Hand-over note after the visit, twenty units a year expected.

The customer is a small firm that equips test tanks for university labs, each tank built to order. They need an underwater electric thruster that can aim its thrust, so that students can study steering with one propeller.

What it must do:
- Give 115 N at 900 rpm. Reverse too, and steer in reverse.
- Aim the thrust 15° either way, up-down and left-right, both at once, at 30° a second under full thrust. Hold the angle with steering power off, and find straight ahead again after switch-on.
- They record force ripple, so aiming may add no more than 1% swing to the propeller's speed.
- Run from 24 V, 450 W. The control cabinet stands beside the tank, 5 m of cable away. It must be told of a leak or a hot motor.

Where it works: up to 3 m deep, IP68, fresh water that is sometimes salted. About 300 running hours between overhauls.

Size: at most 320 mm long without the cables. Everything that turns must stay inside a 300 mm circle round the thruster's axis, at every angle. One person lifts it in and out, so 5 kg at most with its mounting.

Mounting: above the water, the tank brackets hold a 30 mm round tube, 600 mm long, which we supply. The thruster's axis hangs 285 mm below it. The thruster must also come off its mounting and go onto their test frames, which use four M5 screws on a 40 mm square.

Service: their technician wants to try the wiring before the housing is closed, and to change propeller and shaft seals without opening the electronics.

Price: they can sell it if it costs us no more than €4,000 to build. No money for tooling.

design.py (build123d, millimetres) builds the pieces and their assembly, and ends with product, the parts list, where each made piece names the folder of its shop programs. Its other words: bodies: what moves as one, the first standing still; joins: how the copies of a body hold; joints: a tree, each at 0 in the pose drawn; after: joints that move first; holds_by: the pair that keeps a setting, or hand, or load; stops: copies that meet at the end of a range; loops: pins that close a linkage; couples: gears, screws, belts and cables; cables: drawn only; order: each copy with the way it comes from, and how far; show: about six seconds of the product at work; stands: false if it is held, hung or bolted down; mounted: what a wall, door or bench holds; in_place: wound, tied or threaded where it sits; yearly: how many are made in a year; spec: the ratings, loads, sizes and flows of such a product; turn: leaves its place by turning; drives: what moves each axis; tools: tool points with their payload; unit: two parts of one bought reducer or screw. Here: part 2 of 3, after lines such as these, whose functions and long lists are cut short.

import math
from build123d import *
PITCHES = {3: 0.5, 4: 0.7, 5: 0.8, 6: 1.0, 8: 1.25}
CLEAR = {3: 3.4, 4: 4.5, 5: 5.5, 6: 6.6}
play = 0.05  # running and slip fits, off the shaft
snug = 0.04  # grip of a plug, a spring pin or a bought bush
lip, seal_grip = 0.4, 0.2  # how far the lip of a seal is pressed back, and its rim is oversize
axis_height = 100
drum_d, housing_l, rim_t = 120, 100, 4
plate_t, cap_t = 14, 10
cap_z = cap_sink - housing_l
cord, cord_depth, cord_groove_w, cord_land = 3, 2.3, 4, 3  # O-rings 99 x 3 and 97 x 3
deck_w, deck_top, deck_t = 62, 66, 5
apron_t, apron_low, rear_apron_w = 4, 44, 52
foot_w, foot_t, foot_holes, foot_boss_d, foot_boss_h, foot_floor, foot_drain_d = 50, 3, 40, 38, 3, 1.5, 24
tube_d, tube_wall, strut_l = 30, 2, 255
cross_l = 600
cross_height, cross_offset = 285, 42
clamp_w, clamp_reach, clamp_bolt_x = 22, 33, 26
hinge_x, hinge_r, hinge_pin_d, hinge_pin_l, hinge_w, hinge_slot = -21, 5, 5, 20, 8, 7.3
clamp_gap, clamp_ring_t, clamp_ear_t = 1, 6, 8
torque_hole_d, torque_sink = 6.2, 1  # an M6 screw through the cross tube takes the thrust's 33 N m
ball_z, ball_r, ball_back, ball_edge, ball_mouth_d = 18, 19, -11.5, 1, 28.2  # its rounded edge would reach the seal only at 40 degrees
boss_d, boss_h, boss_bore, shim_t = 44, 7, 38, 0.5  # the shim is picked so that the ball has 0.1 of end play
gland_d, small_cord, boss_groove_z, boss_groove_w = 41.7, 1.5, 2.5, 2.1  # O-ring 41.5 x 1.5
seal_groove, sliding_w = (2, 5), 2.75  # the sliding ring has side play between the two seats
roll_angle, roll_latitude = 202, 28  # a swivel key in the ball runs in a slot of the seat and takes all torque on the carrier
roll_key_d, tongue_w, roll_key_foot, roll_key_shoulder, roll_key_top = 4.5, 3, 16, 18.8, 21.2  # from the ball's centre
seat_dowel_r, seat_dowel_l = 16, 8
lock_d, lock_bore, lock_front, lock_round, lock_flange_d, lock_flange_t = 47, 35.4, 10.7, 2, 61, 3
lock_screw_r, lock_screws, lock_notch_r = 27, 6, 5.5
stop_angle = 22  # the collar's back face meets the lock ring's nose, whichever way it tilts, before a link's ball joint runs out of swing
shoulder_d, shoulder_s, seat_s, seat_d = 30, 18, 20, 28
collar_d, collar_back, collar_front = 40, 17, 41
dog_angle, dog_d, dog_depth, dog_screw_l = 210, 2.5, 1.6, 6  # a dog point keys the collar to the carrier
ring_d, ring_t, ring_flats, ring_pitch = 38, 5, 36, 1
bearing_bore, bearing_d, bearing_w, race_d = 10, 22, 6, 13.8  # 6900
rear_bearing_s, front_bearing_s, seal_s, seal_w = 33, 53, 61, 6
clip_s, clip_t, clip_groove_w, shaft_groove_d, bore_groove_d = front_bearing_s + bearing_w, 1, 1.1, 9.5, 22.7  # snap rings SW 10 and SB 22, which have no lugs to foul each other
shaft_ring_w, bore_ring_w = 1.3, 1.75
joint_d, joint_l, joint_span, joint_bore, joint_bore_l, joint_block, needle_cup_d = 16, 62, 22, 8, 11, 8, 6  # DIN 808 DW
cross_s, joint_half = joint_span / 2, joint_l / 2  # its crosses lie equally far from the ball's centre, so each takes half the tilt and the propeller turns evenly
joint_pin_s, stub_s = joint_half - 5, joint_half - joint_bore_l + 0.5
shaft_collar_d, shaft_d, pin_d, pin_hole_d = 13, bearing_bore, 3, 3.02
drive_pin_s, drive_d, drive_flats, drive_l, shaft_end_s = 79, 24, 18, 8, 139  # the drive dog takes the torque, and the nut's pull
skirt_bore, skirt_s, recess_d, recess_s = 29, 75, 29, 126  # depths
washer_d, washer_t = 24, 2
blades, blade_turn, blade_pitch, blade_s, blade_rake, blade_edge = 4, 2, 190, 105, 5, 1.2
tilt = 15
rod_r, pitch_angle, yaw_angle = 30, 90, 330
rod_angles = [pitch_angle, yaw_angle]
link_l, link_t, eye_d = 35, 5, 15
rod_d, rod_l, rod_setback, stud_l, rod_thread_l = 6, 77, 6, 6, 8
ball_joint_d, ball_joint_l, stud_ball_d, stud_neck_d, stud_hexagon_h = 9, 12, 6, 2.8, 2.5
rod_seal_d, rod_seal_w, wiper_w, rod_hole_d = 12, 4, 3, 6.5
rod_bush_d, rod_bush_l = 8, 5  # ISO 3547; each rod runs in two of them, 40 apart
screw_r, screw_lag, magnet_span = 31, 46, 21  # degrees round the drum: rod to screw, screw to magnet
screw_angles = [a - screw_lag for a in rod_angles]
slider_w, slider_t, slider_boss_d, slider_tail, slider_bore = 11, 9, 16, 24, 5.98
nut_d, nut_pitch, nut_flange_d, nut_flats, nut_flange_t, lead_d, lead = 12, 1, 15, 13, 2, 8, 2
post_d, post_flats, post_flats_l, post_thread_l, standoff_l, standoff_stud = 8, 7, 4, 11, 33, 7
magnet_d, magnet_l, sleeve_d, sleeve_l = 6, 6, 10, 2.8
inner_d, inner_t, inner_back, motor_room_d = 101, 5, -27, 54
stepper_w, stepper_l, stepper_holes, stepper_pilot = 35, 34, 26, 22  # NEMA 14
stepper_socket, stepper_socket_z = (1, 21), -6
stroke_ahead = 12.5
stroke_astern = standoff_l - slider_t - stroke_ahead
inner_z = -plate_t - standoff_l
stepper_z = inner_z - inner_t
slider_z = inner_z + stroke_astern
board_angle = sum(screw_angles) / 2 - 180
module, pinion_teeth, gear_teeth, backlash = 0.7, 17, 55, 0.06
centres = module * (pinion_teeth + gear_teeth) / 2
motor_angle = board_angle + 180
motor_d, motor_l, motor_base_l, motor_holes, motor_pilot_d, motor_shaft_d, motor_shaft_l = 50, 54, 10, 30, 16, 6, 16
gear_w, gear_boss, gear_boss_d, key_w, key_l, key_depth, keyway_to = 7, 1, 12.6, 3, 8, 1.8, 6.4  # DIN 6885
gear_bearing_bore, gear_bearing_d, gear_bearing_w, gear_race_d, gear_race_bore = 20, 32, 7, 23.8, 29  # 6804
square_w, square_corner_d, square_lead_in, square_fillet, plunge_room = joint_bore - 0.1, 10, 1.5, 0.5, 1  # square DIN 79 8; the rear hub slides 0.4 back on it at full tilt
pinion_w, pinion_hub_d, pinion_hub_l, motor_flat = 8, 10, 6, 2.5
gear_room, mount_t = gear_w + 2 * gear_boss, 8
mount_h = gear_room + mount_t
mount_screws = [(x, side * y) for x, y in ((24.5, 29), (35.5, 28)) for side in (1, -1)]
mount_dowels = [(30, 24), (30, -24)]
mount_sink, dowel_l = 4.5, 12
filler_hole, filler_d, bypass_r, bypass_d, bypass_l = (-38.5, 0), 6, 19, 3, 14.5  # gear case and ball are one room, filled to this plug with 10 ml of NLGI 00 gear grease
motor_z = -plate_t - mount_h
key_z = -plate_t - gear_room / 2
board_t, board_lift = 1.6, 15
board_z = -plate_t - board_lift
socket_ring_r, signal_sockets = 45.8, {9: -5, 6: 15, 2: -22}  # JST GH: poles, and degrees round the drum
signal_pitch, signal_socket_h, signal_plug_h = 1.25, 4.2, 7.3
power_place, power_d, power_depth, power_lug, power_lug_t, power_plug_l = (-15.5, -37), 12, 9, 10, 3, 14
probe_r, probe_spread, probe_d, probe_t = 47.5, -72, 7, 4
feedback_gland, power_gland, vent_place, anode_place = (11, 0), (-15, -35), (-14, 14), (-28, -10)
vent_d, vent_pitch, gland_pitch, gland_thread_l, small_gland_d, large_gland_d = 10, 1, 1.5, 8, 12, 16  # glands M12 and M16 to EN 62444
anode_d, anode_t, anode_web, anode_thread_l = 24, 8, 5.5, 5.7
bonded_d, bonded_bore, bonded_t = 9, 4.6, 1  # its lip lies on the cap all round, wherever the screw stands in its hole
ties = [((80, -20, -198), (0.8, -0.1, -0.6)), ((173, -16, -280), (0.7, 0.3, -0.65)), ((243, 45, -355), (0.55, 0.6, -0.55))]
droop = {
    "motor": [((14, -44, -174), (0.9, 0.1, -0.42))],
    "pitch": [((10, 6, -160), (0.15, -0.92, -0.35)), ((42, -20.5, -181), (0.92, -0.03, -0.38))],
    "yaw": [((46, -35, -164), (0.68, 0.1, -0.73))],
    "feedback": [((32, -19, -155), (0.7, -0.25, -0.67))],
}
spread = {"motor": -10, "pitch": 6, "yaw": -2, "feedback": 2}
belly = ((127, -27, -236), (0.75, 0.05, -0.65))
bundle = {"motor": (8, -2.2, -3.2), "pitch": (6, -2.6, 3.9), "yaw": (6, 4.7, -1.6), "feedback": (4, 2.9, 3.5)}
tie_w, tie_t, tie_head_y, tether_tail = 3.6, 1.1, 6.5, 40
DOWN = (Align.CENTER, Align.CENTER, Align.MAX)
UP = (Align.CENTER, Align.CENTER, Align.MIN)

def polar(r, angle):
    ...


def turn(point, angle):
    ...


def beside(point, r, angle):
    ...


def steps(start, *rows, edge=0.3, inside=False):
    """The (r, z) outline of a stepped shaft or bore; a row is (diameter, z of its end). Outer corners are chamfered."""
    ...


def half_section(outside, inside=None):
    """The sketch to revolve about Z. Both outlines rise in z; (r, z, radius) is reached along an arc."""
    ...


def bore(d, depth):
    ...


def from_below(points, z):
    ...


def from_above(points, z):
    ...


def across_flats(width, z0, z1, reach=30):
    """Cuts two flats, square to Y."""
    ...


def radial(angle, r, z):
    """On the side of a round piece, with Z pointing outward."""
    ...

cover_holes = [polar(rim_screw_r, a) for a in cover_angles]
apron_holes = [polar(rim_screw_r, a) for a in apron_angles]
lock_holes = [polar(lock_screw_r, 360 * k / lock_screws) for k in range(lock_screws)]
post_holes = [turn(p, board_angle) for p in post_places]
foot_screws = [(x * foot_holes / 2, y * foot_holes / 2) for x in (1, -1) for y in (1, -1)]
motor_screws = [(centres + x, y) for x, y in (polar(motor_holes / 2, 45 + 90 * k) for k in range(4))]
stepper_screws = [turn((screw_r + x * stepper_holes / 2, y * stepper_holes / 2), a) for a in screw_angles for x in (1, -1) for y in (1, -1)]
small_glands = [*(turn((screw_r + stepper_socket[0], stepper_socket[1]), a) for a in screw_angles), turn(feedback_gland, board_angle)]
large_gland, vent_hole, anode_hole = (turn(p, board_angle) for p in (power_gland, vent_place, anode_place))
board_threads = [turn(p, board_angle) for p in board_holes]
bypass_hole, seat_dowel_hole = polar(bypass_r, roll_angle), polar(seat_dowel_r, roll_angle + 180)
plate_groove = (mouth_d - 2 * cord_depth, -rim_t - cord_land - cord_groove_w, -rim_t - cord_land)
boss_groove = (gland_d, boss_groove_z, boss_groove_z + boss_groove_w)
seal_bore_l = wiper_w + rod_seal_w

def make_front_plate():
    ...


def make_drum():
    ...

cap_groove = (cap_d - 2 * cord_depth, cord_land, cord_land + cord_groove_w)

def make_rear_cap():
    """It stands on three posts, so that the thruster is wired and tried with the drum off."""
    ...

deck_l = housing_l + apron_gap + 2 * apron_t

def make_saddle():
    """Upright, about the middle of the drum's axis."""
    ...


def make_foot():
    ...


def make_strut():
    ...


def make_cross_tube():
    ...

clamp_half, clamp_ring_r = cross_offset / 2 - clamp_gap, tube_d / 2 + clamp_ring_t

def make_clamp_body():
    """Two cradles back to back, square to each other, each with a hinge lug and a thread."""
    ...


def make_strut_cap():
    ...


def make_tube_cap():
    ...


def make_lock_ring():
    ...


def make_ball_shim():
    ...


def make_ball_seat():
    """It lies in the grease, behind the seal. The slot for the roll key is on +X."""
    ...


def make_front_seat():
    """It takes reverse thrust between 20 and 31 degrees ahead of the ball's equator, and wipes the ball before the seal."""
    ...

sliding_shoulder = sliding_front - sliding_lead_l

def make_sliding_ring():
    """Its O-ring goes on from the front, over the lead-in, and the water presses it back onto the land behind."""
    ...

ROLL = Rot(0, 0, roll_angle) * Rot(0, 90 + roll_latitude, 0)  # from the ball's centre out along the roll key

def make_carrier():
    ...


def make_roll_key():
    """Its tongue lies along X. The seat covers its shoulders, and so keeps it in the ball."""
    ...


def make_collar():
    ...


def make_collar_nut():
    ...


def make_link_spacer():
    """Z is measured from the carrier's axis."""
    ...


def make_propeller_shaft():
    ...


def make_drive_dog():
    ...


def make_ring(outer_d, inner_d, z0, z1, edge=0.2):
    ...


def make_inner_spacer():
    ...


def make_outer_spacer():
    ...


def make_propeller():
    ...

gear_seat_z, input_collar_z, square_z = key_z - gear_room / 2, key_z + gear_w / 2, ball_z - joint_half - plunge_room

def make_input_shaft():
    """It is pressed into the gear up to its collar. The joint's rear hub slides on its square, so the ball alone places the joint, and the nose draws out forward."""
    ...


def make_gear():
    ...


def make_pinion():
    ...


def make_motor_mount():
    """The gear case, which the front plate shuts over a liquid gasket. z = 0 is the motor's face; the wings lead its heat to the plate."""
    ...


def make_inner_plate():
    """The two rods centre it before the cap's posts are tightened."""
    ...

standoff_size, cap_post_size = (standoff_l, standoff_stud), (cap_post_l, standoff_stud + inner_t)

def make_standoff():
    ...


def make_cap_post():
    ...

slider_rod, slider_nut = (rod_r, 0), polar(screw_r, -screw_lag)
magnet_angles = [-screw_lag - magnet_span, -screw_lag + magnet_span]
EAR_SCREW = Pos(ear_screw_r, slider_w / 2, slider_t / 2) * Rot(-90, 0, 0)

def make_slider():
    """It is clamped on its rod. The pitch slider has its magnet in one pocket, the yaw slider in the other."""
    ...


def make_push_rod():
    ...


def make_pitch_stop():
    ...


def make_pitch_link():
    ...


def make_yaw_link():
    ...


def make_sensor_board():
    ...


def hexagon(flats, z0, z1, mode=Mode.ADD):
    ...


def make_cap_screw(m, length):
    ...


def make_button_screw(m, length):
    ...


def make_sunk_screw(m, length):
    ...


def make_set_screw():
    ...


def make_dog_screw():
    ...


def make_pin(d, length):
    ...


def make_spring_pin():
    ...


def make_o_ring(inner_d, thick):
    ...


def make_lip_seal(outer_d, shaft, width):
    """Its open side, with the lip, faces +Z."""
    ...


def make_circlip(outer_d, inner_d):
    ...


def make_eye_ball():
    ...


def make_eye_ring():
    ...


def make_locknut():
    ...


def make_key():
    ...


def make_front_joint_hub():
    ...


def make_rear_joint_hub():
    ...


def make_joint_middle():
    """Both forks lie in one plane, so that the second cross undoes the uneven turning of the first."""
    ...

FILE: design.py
def make_joint_cross():
    """Its four needle cups are drawn as one with the trunnions"""
    with BuildPart() as cross:
        Box(joint_block, joint_block, joint_block - 1)
        for rotation in ((90, 0, 0), (0, 90, 0)):
            Cylinder((needle_cup_d - play) / 2, joint_d - 1.2, rotation=rotation)
    return cross.part


def make_ball_stud():
    with BuildPart() as stud_:
        revolve(half_section([*steps(-rod_setback - stud_l, (4, 1 - rod_setback))[:-1], (stud_neck_d / 2, 1 - rod_setback), (stud_neck_d / 2, 0)]), Axis.Z)
        hexagon(rod_d, -rod_setback, stud_hexagon_h - rod_setback)
        Sphere(stud_ball_d / 2)
    return stud_.part


def make_ball_socket():
    with BuildPart() as socket:
        revolve(half_section(steps(-1.5, (ball_joint_d, 5), (7, ball_joint_l), edge=0.8)), Axis.Z)
        Sphere(stud_ball_d / 2 + 0.02, mode=Mode.SUBTRACT)
        across_flats(6, ball_joint_l - 5, ball_joint_l)
        with Locations((0, 0, ball_joint_l)):
            bore(4, stud_l + 1.5)
    return socket.part


def make_motor_stator():
    """Its face is z = 0."""
    with BuildPart() as stator:
        revolve(half_section(steps(4 - motor_l, (42, -motor_base_l), (motor_d, 0), (motor_pilot_d - play, 1.5), edge=0.5)), Axis.Z)
        Cylinder(motor_shaft_d / 2 + 0.03, 2 * motor_l, mode=Mode.SUBTRACT)
        with from_above([(x - centres, y) for x, y in motor_screws], 0):
            bore(4, motor_base_l - 0.5)
    return stator.part


def make_motor_rotor():
    with BuildPart() as rotor:
        revolve(half_section(steps(-motor_l, (motor_d, -motor_base_l - 0.5), edge=0.8)), Axis.Z)
        with Locations((0, 0, -motor_base_l)):
            bore(43, motor_l - motor_base_l - 3.9)
        with Locations((0, 0, -motor_l)):
            Cylinder(motor_shaft_d / 2, motor_l + motor_shaft_l, align=UP)
        with from_below([polar(14, 60 * k) for k in range(6)], -motor_l):
            bore(9, 4)
        with Locations((motor_flat + 1, 0, 2.5)):
            Box(2, motor_shaft_d, motor_shaft_l, align=UP, mode=Mode.SUBTRACT)
    return rotor.part


def make_stepper():
    """Its face is z = 0; the socket on its side opens to the rear."""
    with BuildPart() as stepper:
        Box(stepper_w, stepper_w, stepper_l, align=DOWN)
        chamfer(stepper.edges().filter_by(Axis.Z), 3.5)
        Cylinder(stepper_pilot / 2, 2, align=UP)
        with Locations((*stepper_socket, stepper_socket_z)):
            Box(12, 7, 8, align=DOWN)
        with Locations((*stepper_socket, stepper_socket_z - 3)):
            Box(10, 4.6, 5, align=DOWN, mode=Mode.SUBTRACT)
        with Locations((0, 0, 2)):
            bore(lead_d + play, stepper_l - 1)
        with Locations((0, 0, -5)):
            bore(20, stepper_l - 10)
        with GridLocations(stepper_holes, stepper_holes, 2, 2):
            bore(3, 4.5)
    return stepper.part


def make_lead_screw():
    """With the stepper's rotor, and a driver slot in its tip; its thread is drawn plain"""
    tip = inner_t + standoff_l - 1.5
    with BuildPart() as screw:
        revolve(half_section(steps(3.5 - stepper_l, (lead_d, 5.1 - stepper_l), (19.6, -5.1), (lead_d, tip))), Axis.Z)
        with Locations((0, 0, tip)):
            Box(lead_d, 1, 1.5, align=DOWN, mode=Mode.SUBTRACT)
    return screw.part


def make_lead_nut():
    with BuildPart() as nut:
        revolve(half_section(steps(-nut_flange_t, (nut_flange_d, 0), (nut_d, slider_t))), Axis.Z)
        across_flats(nut_flats, -nut_flange_t, 0)
        Cylinder((lead_d + play) / 2, 3 * slider_t, mode=Mode.SUBTRACT)
    return nut.part


def make_stepper_plug():
    with BuildPart() as plug:
        Box(10, 4.6 + snug, 5, align=UP)
        with Locations((0, 0, 5)):
            Box(11, 6.4, 3, align=UP)
    return plug.part


def make_power_socket():
    """Its flange and lug lie on z = 0, and the motor's leads come in below."""
    with BuildPart() as socket:
        revolve(half_section(steps(-power_depth, (power_d, 0), (power_d + 2, 4))), Axis.Z)
        with BuildSketch():
            SlotCenterPoint((power_lug / 2, 0), (power_lug, 0), 7)
        extrude(amount=power_lug_t)
        with Locations((power_lug, 0, power_lug_t)):
            bore(CLEAR[3], power_lug_t)
        with Locations((0, 0, 4)):
            bore(power_d - 2, 8)
        with Locations((power_d / 2 - 1, 0, 4)):
            Box(2, 2, 8, align=DOWN)
    return socket.part


def make_power_plug():
    with BuildPart() as plug:
        revolve(half_section(steps(-4, (power_d - 2 + snug, 4), (power_d + 1, power_plug_l))), Axis.Z)
        with Locations((power_d / 2 - 1, 0, 4)):
            Box(2.2, 2.2, 8, align=DOWN, mode=Mode.SUBTRACT)
    return plug.part


def make_signal_socket(poles):
    with BuildPart() as socket:
        Box(4.25, signal_pitch * poles + 3.25, signal_socket_h, align=UP)
        with Locations((0, 0, 1.5)):
            Box(2.8, signal_pitch * poles + 1.25, signal_socket_h, align=UP, mode=Mode.SUBTRACT)
    return socket.part


def make_signal_plug(poles):
    with BuildPart() as plug:
        with Locations((0, 0, 1.5)):
            Box(2.8 + snug, signal_pitch * poles + 1.25, signal_socket_h - 1.5, align=UP)
        with Locations((0, 0, signal_socket_h)):
            Box(4.2, signal_pitch * poles + 1.25, signal_plug_h - signal_socket_h, align=UP)
    return plug.part


def make_gland(m, flats, height, cable):
    with BuildPart() as gland:
        revolve(half_section([(m / 2, -gland_thread_l), (m / 2, 0), (0.4 * flats, 0), (0.4 * flats, height - 6), (flats / 2, height - 6), (0.4 * flats, height, -12)]), Axis.Z)
        hexagon(flats, 0, 3.5)
        hexagon(flats, 5.5, height - 6)
        Cylinder(cable / 2 + 0.1, 3 * height, mode=Mode.SUBTRACT)
    return gland.part


def make_screw_plug(m, head_d, head_h, key):
    with BuildPart() as plug:
        revolve(half_section(steps(-gland_thread_l, (m, 0), (head_d, head_h), edge=0.5)), Axis.Z)
        hexagon(key, 0.5, head_h, Mode.SUBTRACT)
    return plug.part


def make_anode():
    with BuildPart() as anode:
        revolve(half_section([(anode_d / 2, 0), (anode_d / 2, anode_t - 3), (anode_d / 2 - 3, anode_t, -3)]), Axis.Z)
        with Locations((0, 0, anode_t)):
            bore(8, anode_t - anode_web)
            bore(CLEAR[4], anode_t)
    return anode.part


def make_tube_plug():
    """Its rim lies on the tube's end, z = 0."""
    with BuildPart() as plug:
        revolve(half_section(steps(-12, (tube_d - 2 * tube_wall + 2 * snug, 0), (tube_d, 3), edge=0.8)), Axis.Z)
        with from_below([(0, 0)], -12):
            bore(tube_d - 4 * tube_wall, 12)
    return plug.part


def round_bundle(gap):
    """The outline of a band that is pulled tight round the cables."""
    with BuildSketch() as sketch:
        for d, *place in bundle.values():
            with Locations(tuple(place)):
                Circle(d / 2 + gap)
        make_hull()
    return sketch.sketch


def make_cable_tie():
    with BuildPart() as tie:
        extrude(round_bundle(tie_t), amount=tie_w / 2, both=True)
        with Locations((0, tie_head_y, 0)):
            Box(tie_w + 1.5, 4, tie_w + 1.5, align=(Align.CENTER, Align.MIN, Align.CENTER))
        extrude(round_bundle(play), amount=tie_w, both=True, mode=Mode.SUBTRACT)
    return tie.part


# ---------------------------------------------------------------- Places
AXIS = Pos(0, 0, axis_height) * Rot(90, 0, 0)
FLIP = Rot(180, 0, 0)
AHEAD = [0, -1, 0]
ASTERN = [0, 1, 0]


def at(point, z, angle=0):
    return AXIS * Pos(*point, z) * Rot(0, 0, angle)


def on_axis(z, angle=0):
    return at((0, 0), z, angle)


def on_rod(angle, z):
    return at(polar(rod_r, angle), z, angle)


def xyz(place):
    return [round(v, 4) for v in place.position]


def way(vector):
    """A direction of the drum's frame, in the product's."""
    x, y, z = Vector(*vector).normalized()
    return [round(x, 6), round(-z, 6), round(y, 6)]


def outward(angle):
    return way((*polar(1, angle), 0))


BALL = on_axis(ball_z)
SHAFT = on_axis(ball_z, blade_turn)
FRONT_CROSS, REAR_CROSS = SHAFT * Pos(0, 0, cross_s), SHAFT * Pos(0, 0, -cross_s)
MOUNT = on_axis(motor_z, motor_angle)
BOARD = on_axis(board_z, board_angle) * FLIP
motor_place = polar(centres, motor_angle)
pinion_turn = motor_angle + 180 + 180 / pinion_teeth + (motor_angle - blade_turn) * gear_teeth / pinion_teeth
PINION = at(motor_place, -plate_t - gear_room + gear_boss / 2, pinion_turn)
SADDLE = Pos(0, deck_l / 2 - apron_t, axis_height)
FOOT = SADDLE * Pos(0, 0, deck_top)
CLAMP = SADDLE * Pos(0, -cross_offset / 2, cross_height) * Rot(-90, 0, 0)
STRUT_CAP = SADDLE * Pos(0, 0, cross_height)
TUBE_CAP = SADDLE * Pos(0, -cross_offset, cross_height) * Rot(0, 90, 0) * Rot(0, 0, 180)
TUBE_ENDS = [FOOT * Pos(0, 0, foot_floor + strut_l), TUBE_CAP * Pos(0, 0, cross_l / 2), TUBE_CAP * FLIP * Pos(0, 0, cross_l / 2)]
STEPPERS = [at(polar(screw_r, a), stepper_z, a) for a in screw_angles]
SLIDERS = [on_axis(slider_z, a) for a in rod_angles]
EYES = [BALL * radial(a, rod_r, link_l) for a in rod_angles]
POWER = on_axis(stepper_z, board_angle) * Pos(*power_place) * FLIP
SOCKETS = {poles: BOARD * Rot(0, 0, -a) * Pos(socket_ring_r, 0, board_t) for poles, a in signal_sockets.items()}
PROBE = at(polar(probe_r, board_angle + probe_spread), -plate_t) * FLIP
ANODE = at(anode_hole, cap_z) * FLIP
TIES = [Plane(place, x_dir=(-heading[2], 0, heading[0]), z_dir=-Vector(heading)) for place, heading in ties]
bearings = [BALL * Pos(0, 0, rear_bearing_s), BALL * Pos(0, 0, front_bearing_s), on_axis(-plate_t - gear_room - bearing_w)]

if __name__ == "__main__":
    cover_screw, apron_screw, foot_screw = make_button_screw(4, 12), make_button_screw(4, 16), make_button_screw(5, 10)
    clamp_screw, mount_screw, short_screw, board_screw = make_cap_screw(6, 20), make_cap_screw(4, 20), make_cap_screw(3, 8), make_cap_screw(3, 25)
    motor_screw, slider_screw, stepper_screw, link_screw = make_sunk_screw(4, 14), make_sunk_screw(3, 10), make_sunk_screw(3, 8), make_button_screw(4, 18)
    ball_ring, bonded_seal = make_o_ring(41.5, small_cord), make_ring(bonded_d, bonded_bore, 0, bonded_t, 0.1)
    inner_ring, outer_ring = make_ring(race_d, bearing_bore, 0, bearing_w), make_ring(bearing_d, race_d + 0.1, 0, bearing_w, 0.3)
    shaft_seal, rod_seal = make_lip_seal(bearing_d, shaft_d, seal_w), make_lip_seal(rod_seal_d, rod_d, rod_seal_w)
    wiper = make_ring(rod_seal_d + seal_grip, rod_d - 2 * lip, 0, wiper_w, 0.3)
    link_spacer, joint_cross, standoff, cap_post = make_link_spacer(), make_joint_cross(), make_standoff(), make_cap_post()
    slider, push_rod, sleeve, bush = make_slider(), make_push_rod(), make_pitch_stop(), make_ring(rod_bush_d + snug, rod_d, 0, rod_bush_l)
    stepper, lead_screw, lead_nut, stepper_plug = make_stepper(), make_lead_screw(), make_lead_nut(), make_stepper_plug()
    joint_pin, dowel, magnet, board_spacer = make_spring_pin(), make_pin(pin_d, dowel_l), make_pin(magnet_d, magnet_l), make_ring(6, 3.2, 0, board_lift)
    ball_stud, ball_socket, eye_ball, eye_ring = make_ball_stud(), make_ball_socket(), make_eye_ball(), make_eye_ring()
    small_gland, hinge_pin, cable_tie = make_gland(small_gland_d, 15, 22, bundle["pitch"][0]), make_pin(hinge_pin_d, hinge_pin_l), make_cable_tie()
    tube_plug = make_tube_plug()
    assembly = Compound(children=[
        AXIS * make_front_plate(),  # Front plate-1
        on_axis(-housing_l) * make_drum(),  # Drum-1
        on_axis(cap_z) * make_rear_cap(),  # Rear cap-1
        on_axis(sum(plate_groove[1:]) / 2) * make_o_ring(99, cord),  # Cover O-ring-1
        on_axis(cap_z + sum(cap_groove[1:]) / 2) * make_o_ring(97, cord),  # Cap O-ring-1
        *[at(p, 0) * cover_screw for p in cover_holes],  # Cover screw
        *[at(p, apron_t - deck_l) * FLIP * cover_screw for p in apron_holes],  # Cover screw
        *[at(p, stepper_z) * cap_post for p in post_holes],  # Cap post
        *[at(p, cap_z) * FLIP * bonded_seal for p in post_holes],  # Bonded seal
        *[at(p, cap_z - bonded_t) * FLIP * mount_screw for p in post_holes],  # Cap screw
        ANODE * make_anode(),  # Anode-1
        ANODE * Pos(0, 0, anode_web) * make_cap_screw(4, 10),  # Anode screw-1
        at(filler_hole, 0) * make_screw_plug(filler_d, 10, 3, 3),  # Grease plug-1
        SADDLE * make_saddle(),  # Saddle-1
        *[at(p, apron_t) * apron_screw for p in apron_holes],  # Saddle screw
        FOOT * make_foot(),  # Foot-1
        *[FOOT * Pos(*p, foot_t) * foot_screw for p in foot_screws],  # Foot screw
        FOOT * Pos(0, 0, foot_floor) * make_strut(),  # Strut-1
        CLAMP * make_clamp_body(),  # Clamp body-1
        STRUT_CAP * make_strut_cap(),  # Strut cap-1
        TUBE_CAP * make_tube_cap(),  # Tube cap-1
        TUBE_CAP * Pos(0, clamp_ring_r - torque_sink, 0) * Rot(-90, 0, 0) * make_sunk_screw(6, 45),  # Torque screw-1
        *[place * Pos(clamp_bolt_x, clamp_gap + clamp_ear_t, 0) * Rot(-90, 0, 0) * clamp_screw for place in (STRUT_CAP, TUBE_CAP)],  # Clamp screw
        *[place * Pos(hinge_x, 0, -hinge_pin_l / 2) * hinge_pin for place in (STRUT_CAP, TUBE_CAP)],  # Hinge pin
        TUBE_CAP * Pos(0, 0, -cross_l / 2) * make_cross_tube(),  # Cross tube-1
        *[place * tube_plug for place in TUBE_ENDS],  # Tube plug
        BALL * make_lock_ring(),  # Lock ring-1
        *[at(p, lock_flange_t) * short_screw for p in lock_holes],  # Lock screw
        on_axis(boss_h) * make_ball_shim(),  # Ball shim-1
        on_axis(ball_z, roll_angle) * make_ball_seat(),  # Ball seat-1
        at(seat_dowel_hole, -seat_dowel_l / 2) * make_pin(pin_d, seat_dowel_l),  # Seat dowel-1
        BALL * make_sliding_ring(),  # Sliding ring-1
        BALL * make_front_seat(),  # Front seat-1
        on_axis(sum(boss_groove[1:]) / 2) * ball_ring,  # Ball O-ring-1
        on_axis(ball_z + (seal_groove[0] + sliding_shoulder) / 2) * ball_ring,  # Ball O-ring-2
        BALL * make_carrier(),  # Carrier-1
        BALL * ROLL * make_roll_key(),  # Roll key-1
        BALL * make_collar(),  # Collar-1
        BALL * radial(dog_angle, seat_d / 2 - dog_depth + dog_screw_l, link_l) * make_dog_screw(),  # Collar screw-1
        on_axis(ball_z + collar_front, 90) * make_collar_nut(),  # Collar nut-1
        *[BALL * radial(a, 0, link_l) * link_spacer for a in rod_angles],  # Link spacer
        *[place * Pos(0, 0, link_t / 2) * link_screw for place in EYES],  # Link screw
        *[place * outer_ring for place in bearings],  # Bearing outer ring
        *[place * inner_ring for place in bearings],  # Bearing inner ring
        on_axis(-plate_t) * make_ring(gear_bearing_d, gear_race_d + 0.1, 0, gear_bearing_w, 0.3),  # Gear bearing outer ring-1
        on_axis(-plate_t) * make_ring(gear_race_d, gear_bearing_bore, 0, gear_bearing_w),  # Gear bearing inner ring-1
        BALL * Pos(0, 0, rear_bearing_s + bearing_w) * make_inner_spacer(),  # Inner spacer-1
        BALL * Pos(0, 0, rear_bearing_s + bearing_w) * make_outer_spacer(),  # Outer spacer-1
        BALL * Pos(0, 0, clip_s) * make_circlip(bore_groove_d, bore_groove_d - 2 * bore_ring_w),  # Bore circlip-1
        BALL * Pos(0, 0, clip_s) * make_circlip(shaft_groove_d + 2 * shaft_ring_w, shaft_groove_d),  # Shaft circlip-1
        *[BALL * Pos(0, 0, seal_s + k * seal_w) * shaft_seal for k in range(2)],  # Shaft seal
        SHAFT * make_propeller_shaft(),  # Propeller shaft-1
        SHAFT * make_propeller(),  # Propeller-1
        SHAFT * make_drive_dog(),  # Drive dog-1
        SHAFT * radial(0, -drive_d / 2, drive_pin_s) * make_pin(pin_d, drive_d),  # Drive pin-1
        SHAFT * Pos(0, 0, recess_s) * make_ring(washer_d, 8.4, 0, washer_t),  # Propeller washer-1
        SHAFT * Pos(0, 0, recess_s + washer_t) * make_locknut(),  # Propeller nut-1
        FRONT_CROSS * make_front_joint_hub(),  # Front joint hub-1
        REAR_CROSS * FLIP * make_rear_joint_hub(),  # Rear joint hub-1
        SHAFT * Rot(0, 0, 90) * make_joint_middle(),  # Joint middle-1
        *[place * joint_cross for place in (FRONT_CROSS, REAR_CROSS)],  # Joint cross
        SHAFT * radial(0, -joint_d / 2, joint_pin_s) * joint_pin,  # Joint pin-1
        on_axis(0, blade_turn) * make_input_shaft(),  # Input shaft-1
        on_axis(0, blade_turn) * radial(0, keyway_to - key_w, key_z) * make_key(),  # Key-1
        on_axis(key_z, blade_turn) * make_gear(),  # Gear-1
        PINION * make_pinion(),  # Pinion-1
        PINION * radial(0, motor_flat + 3, -pinion_hub_l / 2) * make_set_screw(),  # Pinion screw-1
        MOUNT * make_motor_mount(),  # Motor mount-1
        *[MOUNT * Pos(*p, mount_sink) * FLIP * mount_screw for p in mount_screws],  # Mount screw
        *[MOUNT * Pos(*p, mount_h - dowel_l / 2) * dowel for p in mount_dowels],  # Mount dowel
        at(motor_place, motor_z, motor_angle) * make_motor_stator(),  # Motor stator-1
        at(motor_place, motor_z, pinion_turn) * make_motor_rotor(),  # Motor rotor-1
        *[MOUNT * Pos(*p, mount_t) * motor_screw for p in motor_screws],  # Motor screw
        *[at(p, -plate_t) * standoff for p in post_holes],  # Standoff
        on_axis(stepper_z, board_angle) * make_inner_plate(),  # Inner plate-1
        *[place * stepper for place in STEPPERS],  # Stepper
        *[place * lead_screw for place in STEPPERS],  # Lead screw
        *[at(p, inner_z) * stepper_screw for p in stepper_screws],  # Stepper screw
        *[place * Pos(*stepper_socket, stepper_socket_z - 3) * FLIP * stepper_plug for place in STEPPERS],  # Stepper plug
        *[place * slider for place in SLIDERS],  # Slider
        *[place * EAR_SCREW * slider_screw for place in SLIDERS],  # Slider screw
        *[place * Pos(*slider_nut) * lead_nut for place in SLIDERS],  # Lead nut
        *[place * radial(a, screw_r + slider_w / 2 - magnet_l, slider_t / 2) * magnet for place, a in zip(SLIDERS, magnet_angles)],  # Magnet
        *[on_rod(pitch_angle, z) * sleeve for z in (slider_z + slider_t, slider_z - sleeve_l)],  # Pitch stop
        *[on_rod(a, ball_z - rod_setback - rod_l) * push_rod for a in rod_angles],  # Push rod
        *[on_rod(a, z) * bush for z in (-seal_bore_l - rod_bush_l, stepper_z) for a in rod_angles],  # Rod bush
        *[on_rod(a, -wiper_w - rod_seal_w) * rod_seal for a in rod_angles],  # Rod seal
        *[on_rod(a, -wiper_w) * wiper for a in rod_angles],  # Rod wiper

        *[on_rod(a, ball_z) * ball_stud for a in rod_angles],  # Ball stud
        *[on_rod(a, ball_z) * Rot(0, 0, 90) * ball_socket for a in rod_angles],  # Ball socket
        on_rod(pitch_angle, ball_z + link_l) * Rot(0, 0, 90) * make_pitch_link(),  # Pitch link-1
        on_rod(yaw_angle, ball_z + link_l) * Rot(0, 0, 90) * make_yaw_link(),  # Yaw link-1
        *[place * eye_ring for place in EYES],  # Eye ring
        *[place * eye_ball for place in EYES],  # Eye ball
        BOARD * make_sensor_board(),  # Sensor board-1
        *[at(p, board_z) * board_spacer for p in board_threads],  # Board spacer
        *[at(p, board_z - board_t) * FLIP * board_screw for p in board_threads],  # Board screw
        SOCKETS[9] * make_signal_socket(9),  # Feedback socket-1
        SOCKETS[9] * make_signal_plug(9),  # Feedback plug-1
        SOCKETS[6] * make_signal_socket(6),  # Hall socket-1
        SOCKETS[6] * make_signal_plug(6),  # Hall plug-1
        SOCKETS[2] * make_signal_socket(2),  # Probe socket-1
        SOCKETS[2] * make_signal_plug(2),  # Probe plug-1
        PROBE * make_pin(probe_d, probe_t),  # Leak probe-1
        POWER * make_power_socket(),  # Motor socket-1
        POWER * Pos(power_lug, 0, power_lug_t) * short_screw,  # Socket screw-1
        POWER * make_power_plug(),  # Motor plug-1
        *[at(p, cap_z) * FLIP * small_gland for p in small_glands[:2]],  # Small gland
        at(small_glands[2], cap_z) * FLIP * make_gland(small_gland_d, 15, 22, bundle["feedback"][0]),  # Feedback gland-1
        at(large_gland, cap_z) * FLIP * make_gland(large_gland_d, 19, 25, bundle["motor"][0]),  # Large gland-1
        at(vent_hole, cap_z) * FLIP * make_screw_plug(vent_d, 16, 4, 5),  # Vent plug-1
        *[AXIS * tie.location * cable_tie for tie in TIES],  # Cable tie
    ])

# ---------------------------------------------------------------- Product
ALU, STRONG_ALU, STAINLESS, GEAR_STEEL = "aluminium 6061-T6", "aluminium 7075-T6", "stainless steel 316", "case-hardening steel 16MnCr5"


def copies(name, *numbers):
    return [f"{name}-{n}" for n in numbers]


def run(name, first, last):
    return copies(name, *range(first, last + 1))


def thread(male, d, start, end, pitch=None):
    return {"male": male, "d": d, "pitch": pitch or PITCHES[d], "from": list(start), "to": list(end)}


def axial(male, d, z0, z1, pitch=None, point=(0, 0)):
    return thread(male, d, (*point, z0), (*point, z1), pitch)


def made(folder, material, finish=None, threads=()):
    return {"folder": folder, "material": material, "finish": finish or material, **({"threads": list(threads)} if threads else {})}


def bought(name, material, finish, grams, **more):
    return {"bought": name, "material": material, "finish": finish, "grams": grams, **more}


def standard(name, finish="stainless steel"):
    return {"bought": name, "finish": finish}


def put(names, direction=None, travel=30):
    return {"put": [names] if isinstance(names, str) else names, **({"from": direction, "travel": travel} if direction else {})}


def route(d, *points):
    """A black cable through (x, y, z) and its direction there, both in the drum's frame."""
    return {"d": d, "finish": "black rubber", "through": [["frame", xyz(AXIS * Pos(*p)), way(heading)] for p, heading in points]}


def by_board(*points):
    """The same points, given with x toward the board."""
    return [tuple((*turn(v[:2], board_angle), v[2]) for v in point) for point in points]


def tether(name, gland):
    """Its sheath, from the gland along the bundle toward the shore."""
    d, *place = bundle[name]
    tied = [(tuple(tie.from_local_coords((*place, 0))), tuple(-tie.z_dir)) for tie in TIES]
    hanging = (tuple(Vector(belly[0]) + Vector(*tied[0][0]) - TIES[0].origin + Vector(0, spread[name])), belly[1])
    tail = (tuple(TIES[-1].from_local_coords((*place, -tether_tail))), tied[-1][1])
    return route(d, ((*gland, sheath_z), BACK), ((*gland, gland_end_z), BACK), *droop[name], tied[0], hanging, *tied[1:], tail)


def loose_cores(d, plug, z, gland, bow):
    """From the back of a plug to the sheath, in a bow that lets the plug be drawn."""
    middle = (Vector(*plug, z) + Vector(*gland, sheath_z)) / 2 + Vector(*bow)
    return route(d, ((*plug, z), BACK), (tuple(middle), BACK), ((*gland, sheath_z), BACK))


def phase_lead(offset):
    """Out of the motor's base, round toward its socket, and a quarter turn into it."""
    bend, loop, z = lead_z - stepper_z - power_depth, 10.4, lead_z
    x, y = power_place[0] - bend, power_place[1] + loop
    start = Vector(x, y, z) + Vector(*polar(loop + offset, 165))
    return route(2.2, *by_board((tuple(start), (*polar(1, 255), 0)), ((x, y - loop - offset, z), (1, 0, 0)), ((power_place[0], y - loop - offset, z - bend), BACK)))


MOTOR = "brushless outer-rotor motor 50 x 54 with Hall sensors and winding thermistor, 140 rpm/V, 24 V 400 W, 17 A, 30 A peak"
ACTUATOR = "linear stepper NEMA 14 with lead screw Tr8x2 and nut, 0.18 N m, 24 V 2 A"
UNIVERSAL = "double universal joint with greased needle bearings DIN 808 DW 16 x 62, bores 8 round and 8 square, 4000 rpm"
BALL_JOINT = "crimped in-line ball joint M4, 30 degrees, 1 kN"
EYE_BEARING = "spherical plain bearing GE 4 C, 4 x 12 x 5, stainless with PTFE liner"
BACK, FORTH = (0, 0, -1), (0, 0, 1)
NEUTRAL = {"ball.lean": 0, "ball.tilt": 0}
thrust = 115  # N, at 900 rpm
gear_ratio = gear_teeth / pinion_teeth
plug_z = board_z - board_t - signal_plug_h
lead_z = motor_z - motor_base_l / 2
sheath_z, gland_end_z = cap_z + gland_thread_l, cap_z - 26
roll_key_way = way(Plane(ROLL).z_dir)
plug_places = {poles: polar(socket_ring_r, a) for poles, a in signal_sockets.items()}

# Electrics. The controller stands on shore, in its own cabinet, with an isolated supply of 24 V, fused at 25 A slow,
# and a residual-current breaker on its mains side; nothing in the water needs an earth.
# Its latching stop button opens a contactor that feeds all three drivers; so does a leak, a lost signal, or 90 C in the motor's winding.
#   Propulsion: 24 V, 17 A, 30 A for ten seconds, from a 40 A brushless driver that limits the current; cable 3 x 2.5 mm2, 30 A plug.
#   The motor comes with its three phase leads in the 30 A socket, and with its Hall sensors and thermistor on a six-pole plug.
#   Pitch and yaw: 24 V, at most 2 A a phase, from two 3 A stepper drivers; a cable 4 x 0.34 mm2 and a 2 A plug each.
#   Sensors: 5 V, 40 mA, limited to 100 mA by the controller; cable 9 x 0.08 mm2 to the sensor board, with 5 V, 0 V, the motor's three
#   Hall signals and thermistor, both home latches and the leak signal. The motor's Hall lead and the leak probe plug into the board.
# Each home latch flips as its rod passes neutral, and so tells on which side the rod stands: both rods home toward the middle,
# away from every stop, and the step count is checked at each pass.
# The lead screws lock themselves, so there is no brake, and no cable crosses a moving joint.
# Each cable is drawn through its gland by its bare shore end; inside the gland its sheath ends, and the cores run on loose.
# The four cables run on to the controller; they are drawn to just past the last tie
cables = [
    *[tether(name, gland) for name, gland in zip(bundle, (large_gland, *small_glands))],
    *[loose_cores(2.2, beside(turn(power_place, board_angle), 2.6, a), stepper_z - power_plug_l, beside(large_gland, 1.5, a), (3, -1.5)) for a in (0, 120, 240)],
    *[loose_cores(2.4, gland, stepper_z + stepper_socket_z - 11, gland, polar(3, a + 60)) for a, gland in zip(screw_angles, small_glands)],
    route(3, *by_board(((*plug_places[9], plug_z), BACK), ((*plug_places[9], stepper_z), BACK), ((28.3, -1.2, -71), (-1, 0.12, -0.15)), ((*feedback_gland, sheath_z), BACK))),
    *[phase_lead(offset) for offset in (-2.6, 0, 2.6)],
    route(2.4, *by_board(
        ((motor_d / 2 - centres, 0, lead_z), (1, 0, 0)), ((31, 2.3, plug_z - 7.5), (1, 0, 0)),
        ((39.7, 5.8, plug_z - 7.5), (0.6, 0.8, 0)), ((*plug_places[6], plug_z), FORTH))),
    route(1.2, *by_board(
        ((*polar(probe_r, probe_spread), -plate_t - probe_t), BACK),
        *[((*polar(probe_r, a), plug_z - 5), (*polar(1, a + 90), 0)) for a in (-50, -29)],
        ((*plug_places[2], plug_z), FORTH))),
]

product = {
    "name": "Single-propeller vectoring thruster",
    "yearly": 20,
    "pieces": {
        "Front plate": made("front_plate", ALU, "#575c3c anodised aluminium"),
        "Drum": made("drum", ALU, "anodised aluminium"),
        "Rear cap": made("rear_cap", ALU, "#575c3c anodised aluminium"),
        "Saddle": made("saddle", ALU, "anodised aluminium"),
        "Foot": made("foot", "stainless steel 304"),
        "Strut": made("strut", "stainless steel 304"),
        "Cross tube": made("cross_tube", "aluminium 6063-T6", "aluminium"),
        "Clamp body": made("clamp_body", STRONG_ALU, "#6b2a20 paint"),
        "Strut cap": made("strut_cap", STRONG_ALU, "#6b2a20 paint"),
        "Tube cap": made("tube_cap", STRONG_ALU, "#6b2a20 paint"),
        "Lock ring": made("lock_ring", ALU, "#575c3c anodised aluminium"),
        "Ball seat": made("ball_seat", "phosphor bronze"),
        "Roll key": made("roll_key", "steel C45", "steel"),
        "Ball shim": made("ball_shim", STAINLESS),
        "Front seat": made("front_seat", "PTFE", "white plastic"),
        "Sliding ring": made("sliding_ring", "PTFE", "white plastic"),
        "Carrier": made("carrier", STAINLESS, threads=[axial(True, seat_d, collar_front, collar_front + ring_t, ring_pitch)]),
        "Collar": made("collar", ALU, "#1c1d20 anodised aluminium"),
        "Collar nut": made("collar_nut", STAINLESS, threads=[axial(False, seat_d, 0, ring_t, ring_pitch)]),
        "Link spacer": made("link_spacer", STAINLESS),
        "Propeller shaft": made("propeller_shaft", STAINLESS),
        "Drive dog": made("drive_dog", STAINLESS),
        "Inner spacer": made("inner_spacer", STAINLESS),
        "Outer spacer": made("outer_spacer", STAINLESS),
        "Propeller": made("propeller", "PA12", "black plastic"),  # sintered from black powder
        "Input shaft": made("input_shaft", GEAR_STEEL, "blackened steel"),  # it lies in the grease, and its square is case-hardened
        "Gear": made("gear", GEAR_STEEL, "blackened steel"),
        "Pinion": made("pinion", GEAR_STEEL, "blackened steel"),
        "Motor mount": made("motor_mount", ALU),
        "Inner plate": made("inner_plate", ALU),
        "Standoff": made("standoff", STRONG_ALU, threads=[axial(True, 4, 1.2, standoff_stud), axial(False, 4, -standoff_l, post_thread_l - standoff_l)]),
        "Cap post": made("cap_post", STRONG_ALU, threads=[axial(True, 4, 1.2, cap_post_size[1])]),
        "Slider": made("slider", "brass C360"),
        "Push rod": made("push_rod", STAINLESS, threads=[axial(False, 4, rod_l, rod_l - rod_thread_l)]),
        "Pitch stop": made("pitch_stop", "acetal (POM)", "white plastic"),
        "Pitch link": made("pitch_link", STAINLESS),
        "Yaw link": made("yaw_link", STAINLESS),
        "Sensor board": made("sensor_board", "FR4", "green plastic"),
        "Cover O-ring": standard("ORING 99x3", "black rubber"),
        "Cap O-ring": standard("ORING 97x3", "black rubber"),
        "Ball O-ring": standard("ORING 41.5x1.5", "black rubber"),
        "Cover screw": standard("ISO7380 M4x12"),
        "Saddle screw": standard("ISO7380 M4x16"),
        "Foot screw": standard("ISO7380 M5x10"),
        "Clamp screw": standard("ISO4762 M6x20"),  # tightened to 4 N m
        "Torque screw": standard("ISO10642 M6x45"),
        "Lock screw": standard("ISO4762 M3x8"),
        "Mount screw": standard("ISO4762 M4x20"),
        "Cap screw": standard("ISO4762 M4x20"),
        "Anode screw": standard("ISO4762 M4x10"),
        "Socket screw": standard("ISO4762 M3x8"),
        "Board screw": standard("ISO4762 M3x25"),
        "Link screw": standard("ISO7380 M4x18"),
        "Motor screw": standard("ISO10642 M4x14"),
        "Slider screw": standard("ISO10642 M3x10"),
        "Stepper screw": standard("ISO10642 M3x8"),
        "Collar screw": bought("set screw with dog point ISO 4028 M4 x 6, A4", STAINLESS, "stainless steel", 0.4, threads=[axial(True, 4, 0, 2 - dog_screw_l)]),
        "Pinion screw": standard("ISO4026 M3x3"),
        "Propeller nut": standard("ISO7040 M8"),  # tightened to 2.5 N m
        "Drive pin": standard("ISO2338 3x24"),
        "Joint pin": bought("slotted spring pin ISO 8752 3 x 16", "spring steel", "blackened steel", 0.6),  # it springs in by 0.4, drawn as fitted
        "Mount dowel": standard("ISO2338 3x12"),
        "Seat dowel": standard("ISO2338 3x8"),
        "Hinge pin": standard("ISO2338 5x20"),
        "Magnet": standard("MAGNET 6x6", "nickel"),
        "Bearing outer ring": standard("BEARING 6900"),
        "Bearing inner ring": standard("BEARING 6900"),
        "Gear bearing outer ring": standard("BEARING 6804"),
        "Gear bearing inner ring": standard("BEARING 6804"),
        # The glands seal on the cap with their own O-rings, and clamp the sheaths; their rubber is left out
        "Small gland": standard("GLAND M12", "nickel"),
        "Feedback gland": standard("GLAND M12", "nickel"),
        "Large gland": standard("GLAND M16", "nickel"),
        "Propeller washer": bought("large washer ISO 7093 M8, A4", STAINLESS, "stainless steel", 6),
        "Bore circlip": bought("snap ring for bores SB 22", "stainless spring steel 301", "stainless steel", 1, flexible=True),
        "Shaft circlip": bought("snap ring for shafts SW 10", "stainless spring steel 301", "stainless steel", 0.4, flexible=True),
        "Shaft seal": bought("radial shaft seal 10 x 22 x 6, NBR", "rubber NBR", "black rubber", 3),  # the room between the two is packed with waterproof grease
        "Rod seal": bought("rod seal 6 x 12 x 4, NBR", "rubber NBR", "black rubber", 0.3),
        "Rod wiper": bought("rod wiper 6 x 12 x 3, NBR in a steel case", "rubber NBR", "black rubber", 0.6),
        "Rod bush": bought("polymer plain bearing ISO 3547 6 x 8 x 5, bore 6 E10 once pressed in", "acetal (POM)", "black plastic", 0.2),
        "Eye ring": bought(EYE_BEARING, STAINLESS, "stainless steel", 1.6),
        "Eye ball": bought(EYE_BEARING, STAINLESS, "stainless steel", 1.2),
        "Bonded seal": bought("self-centring bonded seal M4, 4.6 x 9 x 1, A4 with NBR lip, 6 across", STAINLESS, "stainless steel", 0.3),
        "Anode": bought("zinc disc anode 24 x 8", "zinc", "zinc", 23),
        "Key": bought("parallel key DIN 6885 A 3 x 3 x 8", "steel C45", "steel", 0.5),
        "Front joint hub": bought(UNIVERSAL, "steel", "blackened steel", 17),
        "Rear joint hub": bought(UNIVERSAL, "steel", "blackened steel", 17),
        "Joint middle": bought(UNIVERSAL, "steel", "blackened steel", 17),
        "Joint cross": bought(UNIVERSAL, "steel", "steel", 6),
        "Ball stud": bought(BALL_JOINT, STAINLESS, "stainless steel", 2, threads=[axial(True, 4, -rod_setback, -rod_setback - stud_l)]),
        "Ball socket": bought(BALL_JOINT, STAINLESS, "stainless steel", 4, threads=[axial(False, 4, ball_joint_l, ball_joint_l - stud_l - 1.5)]),
        "Motor stator": bought(MOTOR, "aluminium", "#1c1d20 anodised aluminium", 280, threads=[axial(False, 4, 0, 0.5 - motor_base_l, point=(x - centres, y)) for x, y in motor_screws]),
        "Motor rotor": bought(MOTOR, "steel", "blackened steel", 170),
        "Stepper": bought(ACTUATOR, "steel", "blackened steel", 125, threads=[axial(False, 3, 0, -4.5, point=(x * stepper_holes / 2, y * stepper_holes / 2)) for x in (1, -1) for y in (1, -1)]),
        "Lead screw": bought(ACTUATOR, "stainless steel 304", "stainless steel", 55),
        "Lead nut": bought(ACTUATOR, "phosphor bronze", "bronze", 6, threads=[axial(True, nut_d, 0, slider_t, nut_pitch)]),
        "Stepper plug": bought("keyed plug JST PH, 4 poles, 2 A", "PA6", "white plastic", 0.5),
        "Motor socket": bought("keyed round socket with fixing lug, 3 poles, 30 A", "PA6", "yellow plastic", 5),
        "Motor plug": bought("keyed round plug, 3 poles, 30 A", "PA6", "yellow plastic", 5),
        **{f"{name} {kind}": bought(f"latching {kind} JST GH, {poles} poles, 1 A", "PA6", "white plastic", 0.3) for name, poles in (("Feedback", 9), ("Hall", 6), ("Probe", 2)) for kind in ("socket", "plug")},
        "Leak probe": bought("self-adhesive leak probe with lead, 5 V", "PA6", "blue plastic", 1),
        "Board spacer": bought("brass spacer 3.2 x 6 x 15", "brass C360", "brass", 2.5),
        "Cable tie": bought("nylon cable tie 3.6 x 100", "PA6", "light grey plastic", 0.3, flexible=True),
        "Tube plug": bought("ribbed end plug for a 30 x 2 tube", "LDPE", "black plastic", 4),  # its ribs are drawn as one plain shank
        "Vent plug": bought("vent plug M10 x 1 with bonded seal, A4", STAINLESS, "stainless steel", 10, threads=[axial(True, vent_d, 0, -gland_thread_l, vent_pitch)]),
        "Grease plug": bought("screw plug M6 with bonded seal, A4", STAINLESS, "stainless steel", 3, threads=[axial(True, filler_d, 0, -gland_thread_l)]),
    },
    "bodies": {
        "frame": ["Front plate-1"],
        "carrier": ["Carrier-1", "Collar-1", "Collar nut-1", "Collar screw-1", "Outer spacer-1", "Bore circlip-1",
                    *[f"{name}-{n}" for name in ("Link spacer", "Link screw", "Eye ball", "Bearing outer ring", "Shaft seal") for n in (1, 2)]],
        "propeller": ["Propeller shaft-1", "Propeller-1", "Drive dog-1", "Drive pin-1", "Propeller washer-1", "Propeller nut-1", *run("Bearing inner ring", 1, 2), "Inner spacer-1", "Shaft circlip-1", "Front joint hub-1", "Joint pin-1"],
        "roll key": ["Roll key-1"],
        "cross": ["Joint cross-1"],
        "joint middle": ["Joint middle-1"],
        "rear cross": ["Joint cross-2"],
        "rear hub": ["Rear joint hub-1"],
        "input": ["Input shaft-1", "Key-1", "Gear-1", "Gear bearing inner ring-1", "Bearing inner ring-3"],
        "rotor": ["Motor rotor-1", "Pinion-1", "Pinion screw-1"],
        "pitch screw": ["Lead screw-1"],
        "yaw screw": ["Lead screw-2"],
        "pitch rod": ["Push rod-1", "Slider-1", "Slider screw-1", "Lead nut-1", "Magnet-1", "Ball stud-1", *run("Pitch stop", 1, 2)],
        "yaw rod": ["Push rod-2", "Slider-2", "Slider screw-2", "Lead nut-2", "Magnet-2", "Ball stud-2"],
        "pitch link": ["Pitch link-1", "Eye ring-1", "Ball socket-1"],
        "yaw link": ["Yaw link-1", "Eye ring-2", "Ball socket-2"],
    },
    "joins": [
        # Every screw and stud inside the drum, on the collar and in the links is set with medium threadlocker, and so are the collar nut and the lead nuts.
        # All other stainless and nickel that meets aluminium under water is bedded in jointing paste. The anode reaches the hull through cap and posts.
        # The lead screws, the input shaft's square and the O-rings are greased.
        ["Strut-1", "Foot-1", "weld"],  # TIG fillet
        ["Hinge pin-1", "Strut cap-1", "press"],
        ["Hinge pin-2", "Tube cap-1", "press"],
        ["Strut cap-1", "Strut-1", "clamp"],
        ["Tube cap-1", "Cross tube-1", "clamp"],
        *[[f"Tube plug-{n}", tube, "press"] for n, tube in enumerate(("Strut-1", "Cross tube-1", "Cross tube-1"), 1)],
        *[[f"{name}-{n}", "Front plate-1", "press"] for name in ("Rod bush", "Rod seal", "Rod wiper", "Mount dowel") for n in (1, 2)],
        *[[name, "Inner plate-1", "press"] for name in run("Rod bush", 3, 4)],
        ["Seat dowel-1", "Front plate-1", "press"],
        *[[name, "Push rod-1", "press"] for name in run("Pitch stop", 1, 2)],  # each stands against the slider
        *[[f"Slider-{n}", f"Push rod-{n}", "clamp"] for n in (1, 2)],
        ["Key-1", "Gear-1", "glue"],
        *[[name, "Carrier-1", "press"] for name in run("Shaft seal", 1, 2)],
        ["Pinion-1", "Motor rotor-1", "glue"],  # retaining compound, besides the set screw on its flat
        ["Joint pin-1", "Propeller shaft-1", "press"],
        ["Input shaft-1", "Gear-1", "press"],
        ["Eye ring-1", "Pitch link-1", "press"],
        ["Eye ring-2", "Yaw link-1", "press"],
        *[[f"Magnet-{n}", f"Slider-{n}", "glue"] for n in (1, 2)],  # north pole outward
        *[[f"Stepper plug-{n}", f"Stepper-{n}", "press"] for n in (1, 2)],
        *[[f"{name} socket-1", "Sensor board-1", "solder"] for name in ("Feedback", "Hall", "Probe")],
        *[[f"{name} plug-1", f"{name} socket-1", "press"] for name in ("Feedback", "Hall", "Probe", "Motor")],  # the three small plugs latch
        ["Leak probe-1", "Front plate-1", "glue"],
    ],
    "joints": [
        # Lean is the pitch axis and tilt the yaw axis. Turn is no freedom: the roll key sets it from the other two.
        {"name": "ball", "type": "ball", "on": "frame", "moves": "carrier", "at": xyz(BALL), "axis": AHEAD, "range": {"tilt": [-tilt, tilt], "lean": [-tilt, tilt], "turn": [-10.5, 14]}, "after": NEUTRAL, "holds_by": ["Lead screw-1", "Lead nut-1"]},
        {"name": "roll key", "type": "hinge", "on": "carrier", "moves": "roll key", "at": xyz(BALL * ROLL * Pos(0, 0, roll_key_foot + 1.5)), "axis": roll_key_way, "range": [-26, 26]},
        {"name": "spin", "type": "hinge", "on": "carrier", "moves": "propeller", "at": xyz(BALL), "axis": AHEAD, "after": NEUTRAL},
        {"name": "input shaft", "type": "hinge", "on": "frame", "moves": "input", "at": xyz(on_axis(key_z)), "axis": AHEAD},
        {"name": "plunge", "type": "slide", "on": "input", "moves": "rear hub", "at": xyz(on_axis(square_z + joint_bore_l / 2)), "axis": AHEAD, "range": [-plunge_room, 0]},
        {"name": "rear cross", "type": "hinge", "on": "rear hub", "moves": "rear cross", "at": xyz(REAR_CROSS), "axis": outward(blade_turn + 90), "range": [-stop_angle, stop_angle]},
        {"name": "joint middle", "type": "hinge", "on": "rear cross", "moves": "joint middle", "at": xyz(REAR_CROSS), "axis": outward(blade_turn), "range": [-stop_angle, stop_angle]},
        {"name": "cross", "type": "hinge", "on": "joint middle", "moves": "cross", "at": xyz(FRONT_CROSS), "axis": outward(blade_turn), "range": [-stop_angle, stop_angle]},
        {"name": "rotor", "type": "hinge", "on": "frame", "moves": "rotor", "at": xyz(PINION), "axis": AHEAD},
        # Pitch and yaw together take -8.3 to 8.6 mm of the pitch rod and -10.6 to 11.8 of the yaw rod, and tilt the ball by 21 degrees.
        # The rods' ranges are their hard stops; wherever they would tilt the ball further than 22 degrees, the collar stops it first.
        {"name": "pitch rod", "type": "slide", "on": "frame", "moves": "pitch rod", "at": xyz(on_rod(pitch_angle, 0)), "axis": AHEAD, "range": [sleeve_l - stroke_astern, stroke_ahead - sleeve_l]},
        {"name": "yaw rod", "type": "slide", "on": "frame", "moves": "yaw rod", "at": xyz(on_rod(yaw_angle, 0)), "axis": AHEAD, "range": [-stroke_astern, stroke_ahead]},
        *[{"name": name, "type": "hinge", "on": "frame", "moves": name, "at": xyz(place), "axis": AHEAD} for name, place in zip(("pitch screw", "yaw screw"), STEPPERS)],
        *[{"name": name, "type": "ball", "on": "carrier", "moves": name, "at": xyz(place), "axis": outward(a), "range": {"tilt": [-12, 12], "lean": [-12, 12], "turn": [-15, 15]}}
          for name, place, a in zip(("pitch link", "yaw link"), EYES, rod_angles)],
    ],
    "stops": [
        {"joint": "pitch rod", "at": stroke_ahead - sleeve_l, "between": ["Pitch stop-1", "Front plate-1"]},
        {"joint": "pitch rod", "at": sleeve_l - stroke_astern, "between": ["Pitch stop-2", "Inner plate-1"]},
        {"joint": "yaw rod", "at": stroke_ahead, "between": ["Slider-2", "Front plate-1"]},
        {"joint": "yaw rod", "at": -stroke_astern, "between": ["Slider-2", "Inner plate-1"]},
    ],
    "loops": [
        *[{"between": ["cross", "propeller"], "at": xyz(FRONT_CROSS * Pos(0, side * 0.75 * joint_block, 0)), "axis": outward(blade_turn + 90)} for side in (1, -1)],
        *[{"between": [f"{name} link", f"{name} rod"], "type": "ball", "at": xyz(on_rod(a, ball_z)), "axis": AHEAD} for name, a in zip(("pitch", "yaw"), rod_angles)],
        # Between the flanks of its curved slot the key can only swing about the ball's centre; the loop is the axis of that swing
        {"between": ["roll key", "frame"], "at": xyz(BALL * ROLL * Pos(0, ball_r, 0)), "axis": outward(roll_angle + 90)},
    ],
    "couples": [
        {"follows": "rotor", "drive": "input shaft", "ratio": -gear_ratio, "between": ["Pinion-1", "Gear-1"]},
        {"follows": "pitch screw", "drive": "pitch rod", "ratio": -360 / lead, "between": ["Lead screw-1", "Lead nut-1"], "unit": True},
        {"follows": "yaw screw", "drive": "yaw rod", "ratio": -360 / lead, "between": ["Lead screw-2", "Lead nut-2"], "unit": True},
    ],
    "drives": [
        # A stepper keeps 70% of its torque at 960 rpm and its screw passes on 42%: 160 N, at 32 mm/s. With both axes at 30 degrees a second
        # the yaw rod needs 27 mm/s in its worst corner, and the pitch rod 20. In the corners, bushes and
        # seals leave 120 N of it: 3.6 N m in pitch and 3.1 in yaw, against 1.3 from the universal joint and 1.1 from the ball under full thrust.
        {"joint": "pitch rod", "by": ["Stepper-1", "Lead screw-1"], "rated": 160, "peak": 230, "speed": 32},
        {"joint": "yaw rod", "by": ["Stepper-2", "Lead screw-2"], "rated": 160, "peak": 230, "speed": 32},
        # With the losses of gears, joint and seals, 3.2 N m at 900 rpm takes 16.8 A at 2910 rpm and leaves about 46 W in the motor.
        {"joint": "spin", "by": ["Motor stator-1", "Motor rotor-1"], "rated": 3.2, "peak": 5.5, "speed": 5400},
    ],
    "tools": [{"on": "Propeller-1", "at": xyz(BALL * Pos(0, 0, blade_s)), "payload_kg": round(thrust * math.sin(math.radians(tilt)) / 9.81, 1)}],  # it carries no weight: this is the share of the thrust that steers
    "cables": cables,
    "order": [
        put("Front plate-1"),
        put(run("Rod bush", 1, 2), AHEAD),
        put(run("Rod seal", 1, 2), AHEAD),
        put(run("Rod wiper", 1, 2), AHEAD),
        put(run("Mount dowel", 1, 2), ASTERN),
        put("Seat dowel-1", AHEAD),
        put(["Gear bearing outer ring-1", "Gear bearing inner ring-1"], ASTERN),
        put("Cover O-ring-1", ASTERN),
        put("Ball O-ring-1", AHEAD),
        put("Ball shim-1", AHEAD),
        {"group": "drive shaft", "steps": [
            put(["Front joint hub-1", "Joint cross-1", "Joint middle-1", "Joint cross-2", "Rear joint hub-1"]),
            put("Propeller shaft-1", AHEAD),
            put("Joint pin-1", outward(blade_turn)),
        ]},
        {"group": "nose", "steps": [
            put("Carrier-1"),
            put(["Bearing outer ring-1", "Bearing inner ring-1"], AHEAD, 50),
            put("Outer spacer-1", AHEAD, 50),
            put("Inner spacer-1", AHEAD, 50),
            put(["Bearing outer ring-2", "Bearing inner ring-2"], AHEAD),
            put("Bore circlip-1", AHEAD),
            put("@drive shaft", ASTERN, 150),
            put("Shaft circlip-1", AHEAD, 100),
            put("Shaft seal-1", AHEAD, 100),
            put("Shaft seal-2", AHEAD, 100),
            put("Roll key-1", roll_key_way, 10),
            {"put": ["Ball seat-1"], "path": [[0, 8, 0], [0.9 * v for v in outward(roll_angle)], [0, 70, 0]]},  # it hooks over the key
            put("Sliding ring-1", AHEAD, 150),
            put("Ball O-ring-2", AHEAD, 150),
            put("Front seat-1", AHEAD, 150),
        ]},
        put("@nose", AHEAD, 60),
        put("Lock ring-1", AHEAD, 160),
        put(run("Lock screw", 1, lock_screws), AHEAD),
        put("Collar-1", AHEAD, 130),
        put("Collar screw-1", outward(dog_angle)),  # run in only until it touches: a bearing lies under its seat
        put("Collar nut-1", AHEAD, 100),
        {"group": "gear", "steps": [put("Gear-1"), {"put": ["Key-1"], "path": [[key_w * v for v in outward(blade_turn + 180)], [0, 20, 0]]}, put("Input shaft-1", AHEAD)]},
        put("@gear", ASTERN, 40),  # it is turned until the square finds the joint's rear hub
        {"group": "motor", "steps": [
            put(["Motor stator-1", "Motor rotor-1"]),
            put("Pinion-1", AHEAD),
            put("Pinion screw-1", outward(pinion_turn)),
            {"group": "mount", "steps": [put("Motor mount-1"), put(["Bearing outer ring-3", "Bearing inner ring-3"], AHEAD)]},
            put("@mount", AHEAD),
            put(run("Motor screw", 1, 4), AHEAD),
        ]},
        put("@motor", ASTERN, 50),
        put(run("Mount screw", 1, 4), ASTERN, 70),
        put("Grease plug-1", AHEAD),
        put(run("Standoff", 1, 3), ASTERN),
        put("Leak probe-1", ASTERN),
        put(run("Board spacer", 1, 2), ASTERN),
        {"group": "board", "steps": [put("Sensor board-1"), put(["Feedback socket-1", "Hall socket-1", "Probe socket-1"], ASTERN)]},
        put("@board", ASTERN, 60),
        put(run("Board screw", 1, 2), ASTERN),
        put(["Hall plug-1", "Probe plug-1"], ASTERN),
        *[{"group": f"rod {n}", "steps": [
            put(f"Slider-{n}"),
            put(f"Lead nut-{n}", ASTERN),
            put(f"Magnet-{n}", outward(a + magnet_angles[n - 1])),
            put(f"Push rod-{n}", AHEAD, 50),
            put(f"Slider screw-{n}", outward(a + 90)),
            *([put("Pitch stop-1", AHEAD, 50), put("Pitch stop-2", ASTERN, 40)] if a == pitch_angle else []),
        ]} for n, a in enumerate(rod_angles, 1)],
        {"group": "actuators", "steps": [
            put("Inner plate-1"),
            put(run("Rod bush", 3, 4), ASTERN),
            put(["Stepper-1", "Lead screw-1"], ASTERN, 50),
            put(["Stepper-2", "Lead screw-2"], ASTERN, 50),
            put(run("Stepper screw", 1, 8), AHEAD),
            put("@rod 1", AHEAD, 50),  # each lead screw is turned into its nut by the slot in its tip
            put("@rod 2", AHEAD, 50),
        ]},
        put("@actuators", ASTERN, 110),
        put(run("Cap post", 1, 3), ASTERN, 50),
        put("Motor socket-1", outward(motor_angle), 20),
        put("Socket screw-1", ASTERN, 50),
        *[{"group": f"{name} linkage", "steps": [
            put(f"{name.title()} link-1"),
            put([f"Eye ring-{n}", f"Eye ball-{n}"], outward(rod_angles[n - 1])),
            put([f"Ball socket-{n}", f"Ball stud-{n}"], ASTERN),
        ]} for n, name in enumerate(("pitch", "yaw"), 1)],
        *[put(f"Link spacer-{n}", outward(a)) for n, a in enumerate(rod_angles, 1)],
        # Each stud is turned into its rod by its hexagon
        *[{"put": [f"@{name} linkage"], "path": [[0, -stud_l - 1, 0], [30 * v for v in outward(a)]]} for name, a in zip(("pitch", "yaw"), rod_angles)],
        *[put(f"Link screw-{n}", outward(a)) for n, a in enumerate(rod_angles, 1)],
        {"group": "cap", "steps": [put("Rear cap-1"), put("Cap O-ring-1", AHEAD), put([*run("Small gland", 1, 2), "Feedback gland-1", "Large gland-1"], ASTERN)]},
        put("@cap", ASTERN),
        put(run("Bonded seal", 1, 3), ASTERN),
        put(run("Cap screw", 1, 3), ASTERN),  # they are tightened once the drum has centred the cap
        *[{"put": [name], "path": [[0, lift, 0], [30 * v for v in outward(a)]]} for name, lift, a in (
            ("Feedback plug-1", 4, board_angle), ("Motor plug-1", 9, board_angle - 115), ("Stepper plug-1", 6, screw_angles[0] + 20), ("Stepper plug-2", 6, screw_angles[1] + 20))],
        put("Drum-1", ASTERN, 130),
        put(run("Cover screw", 1, 7), AHEAD),
        put("Saddle-1", [0, 0, 1]),
        put(run("Saddle screw", 1, 3), AHEAD),
        put(run("Cover screw", 8, 10), ASTERN),
        put("Vent plug-1", ASTERN),
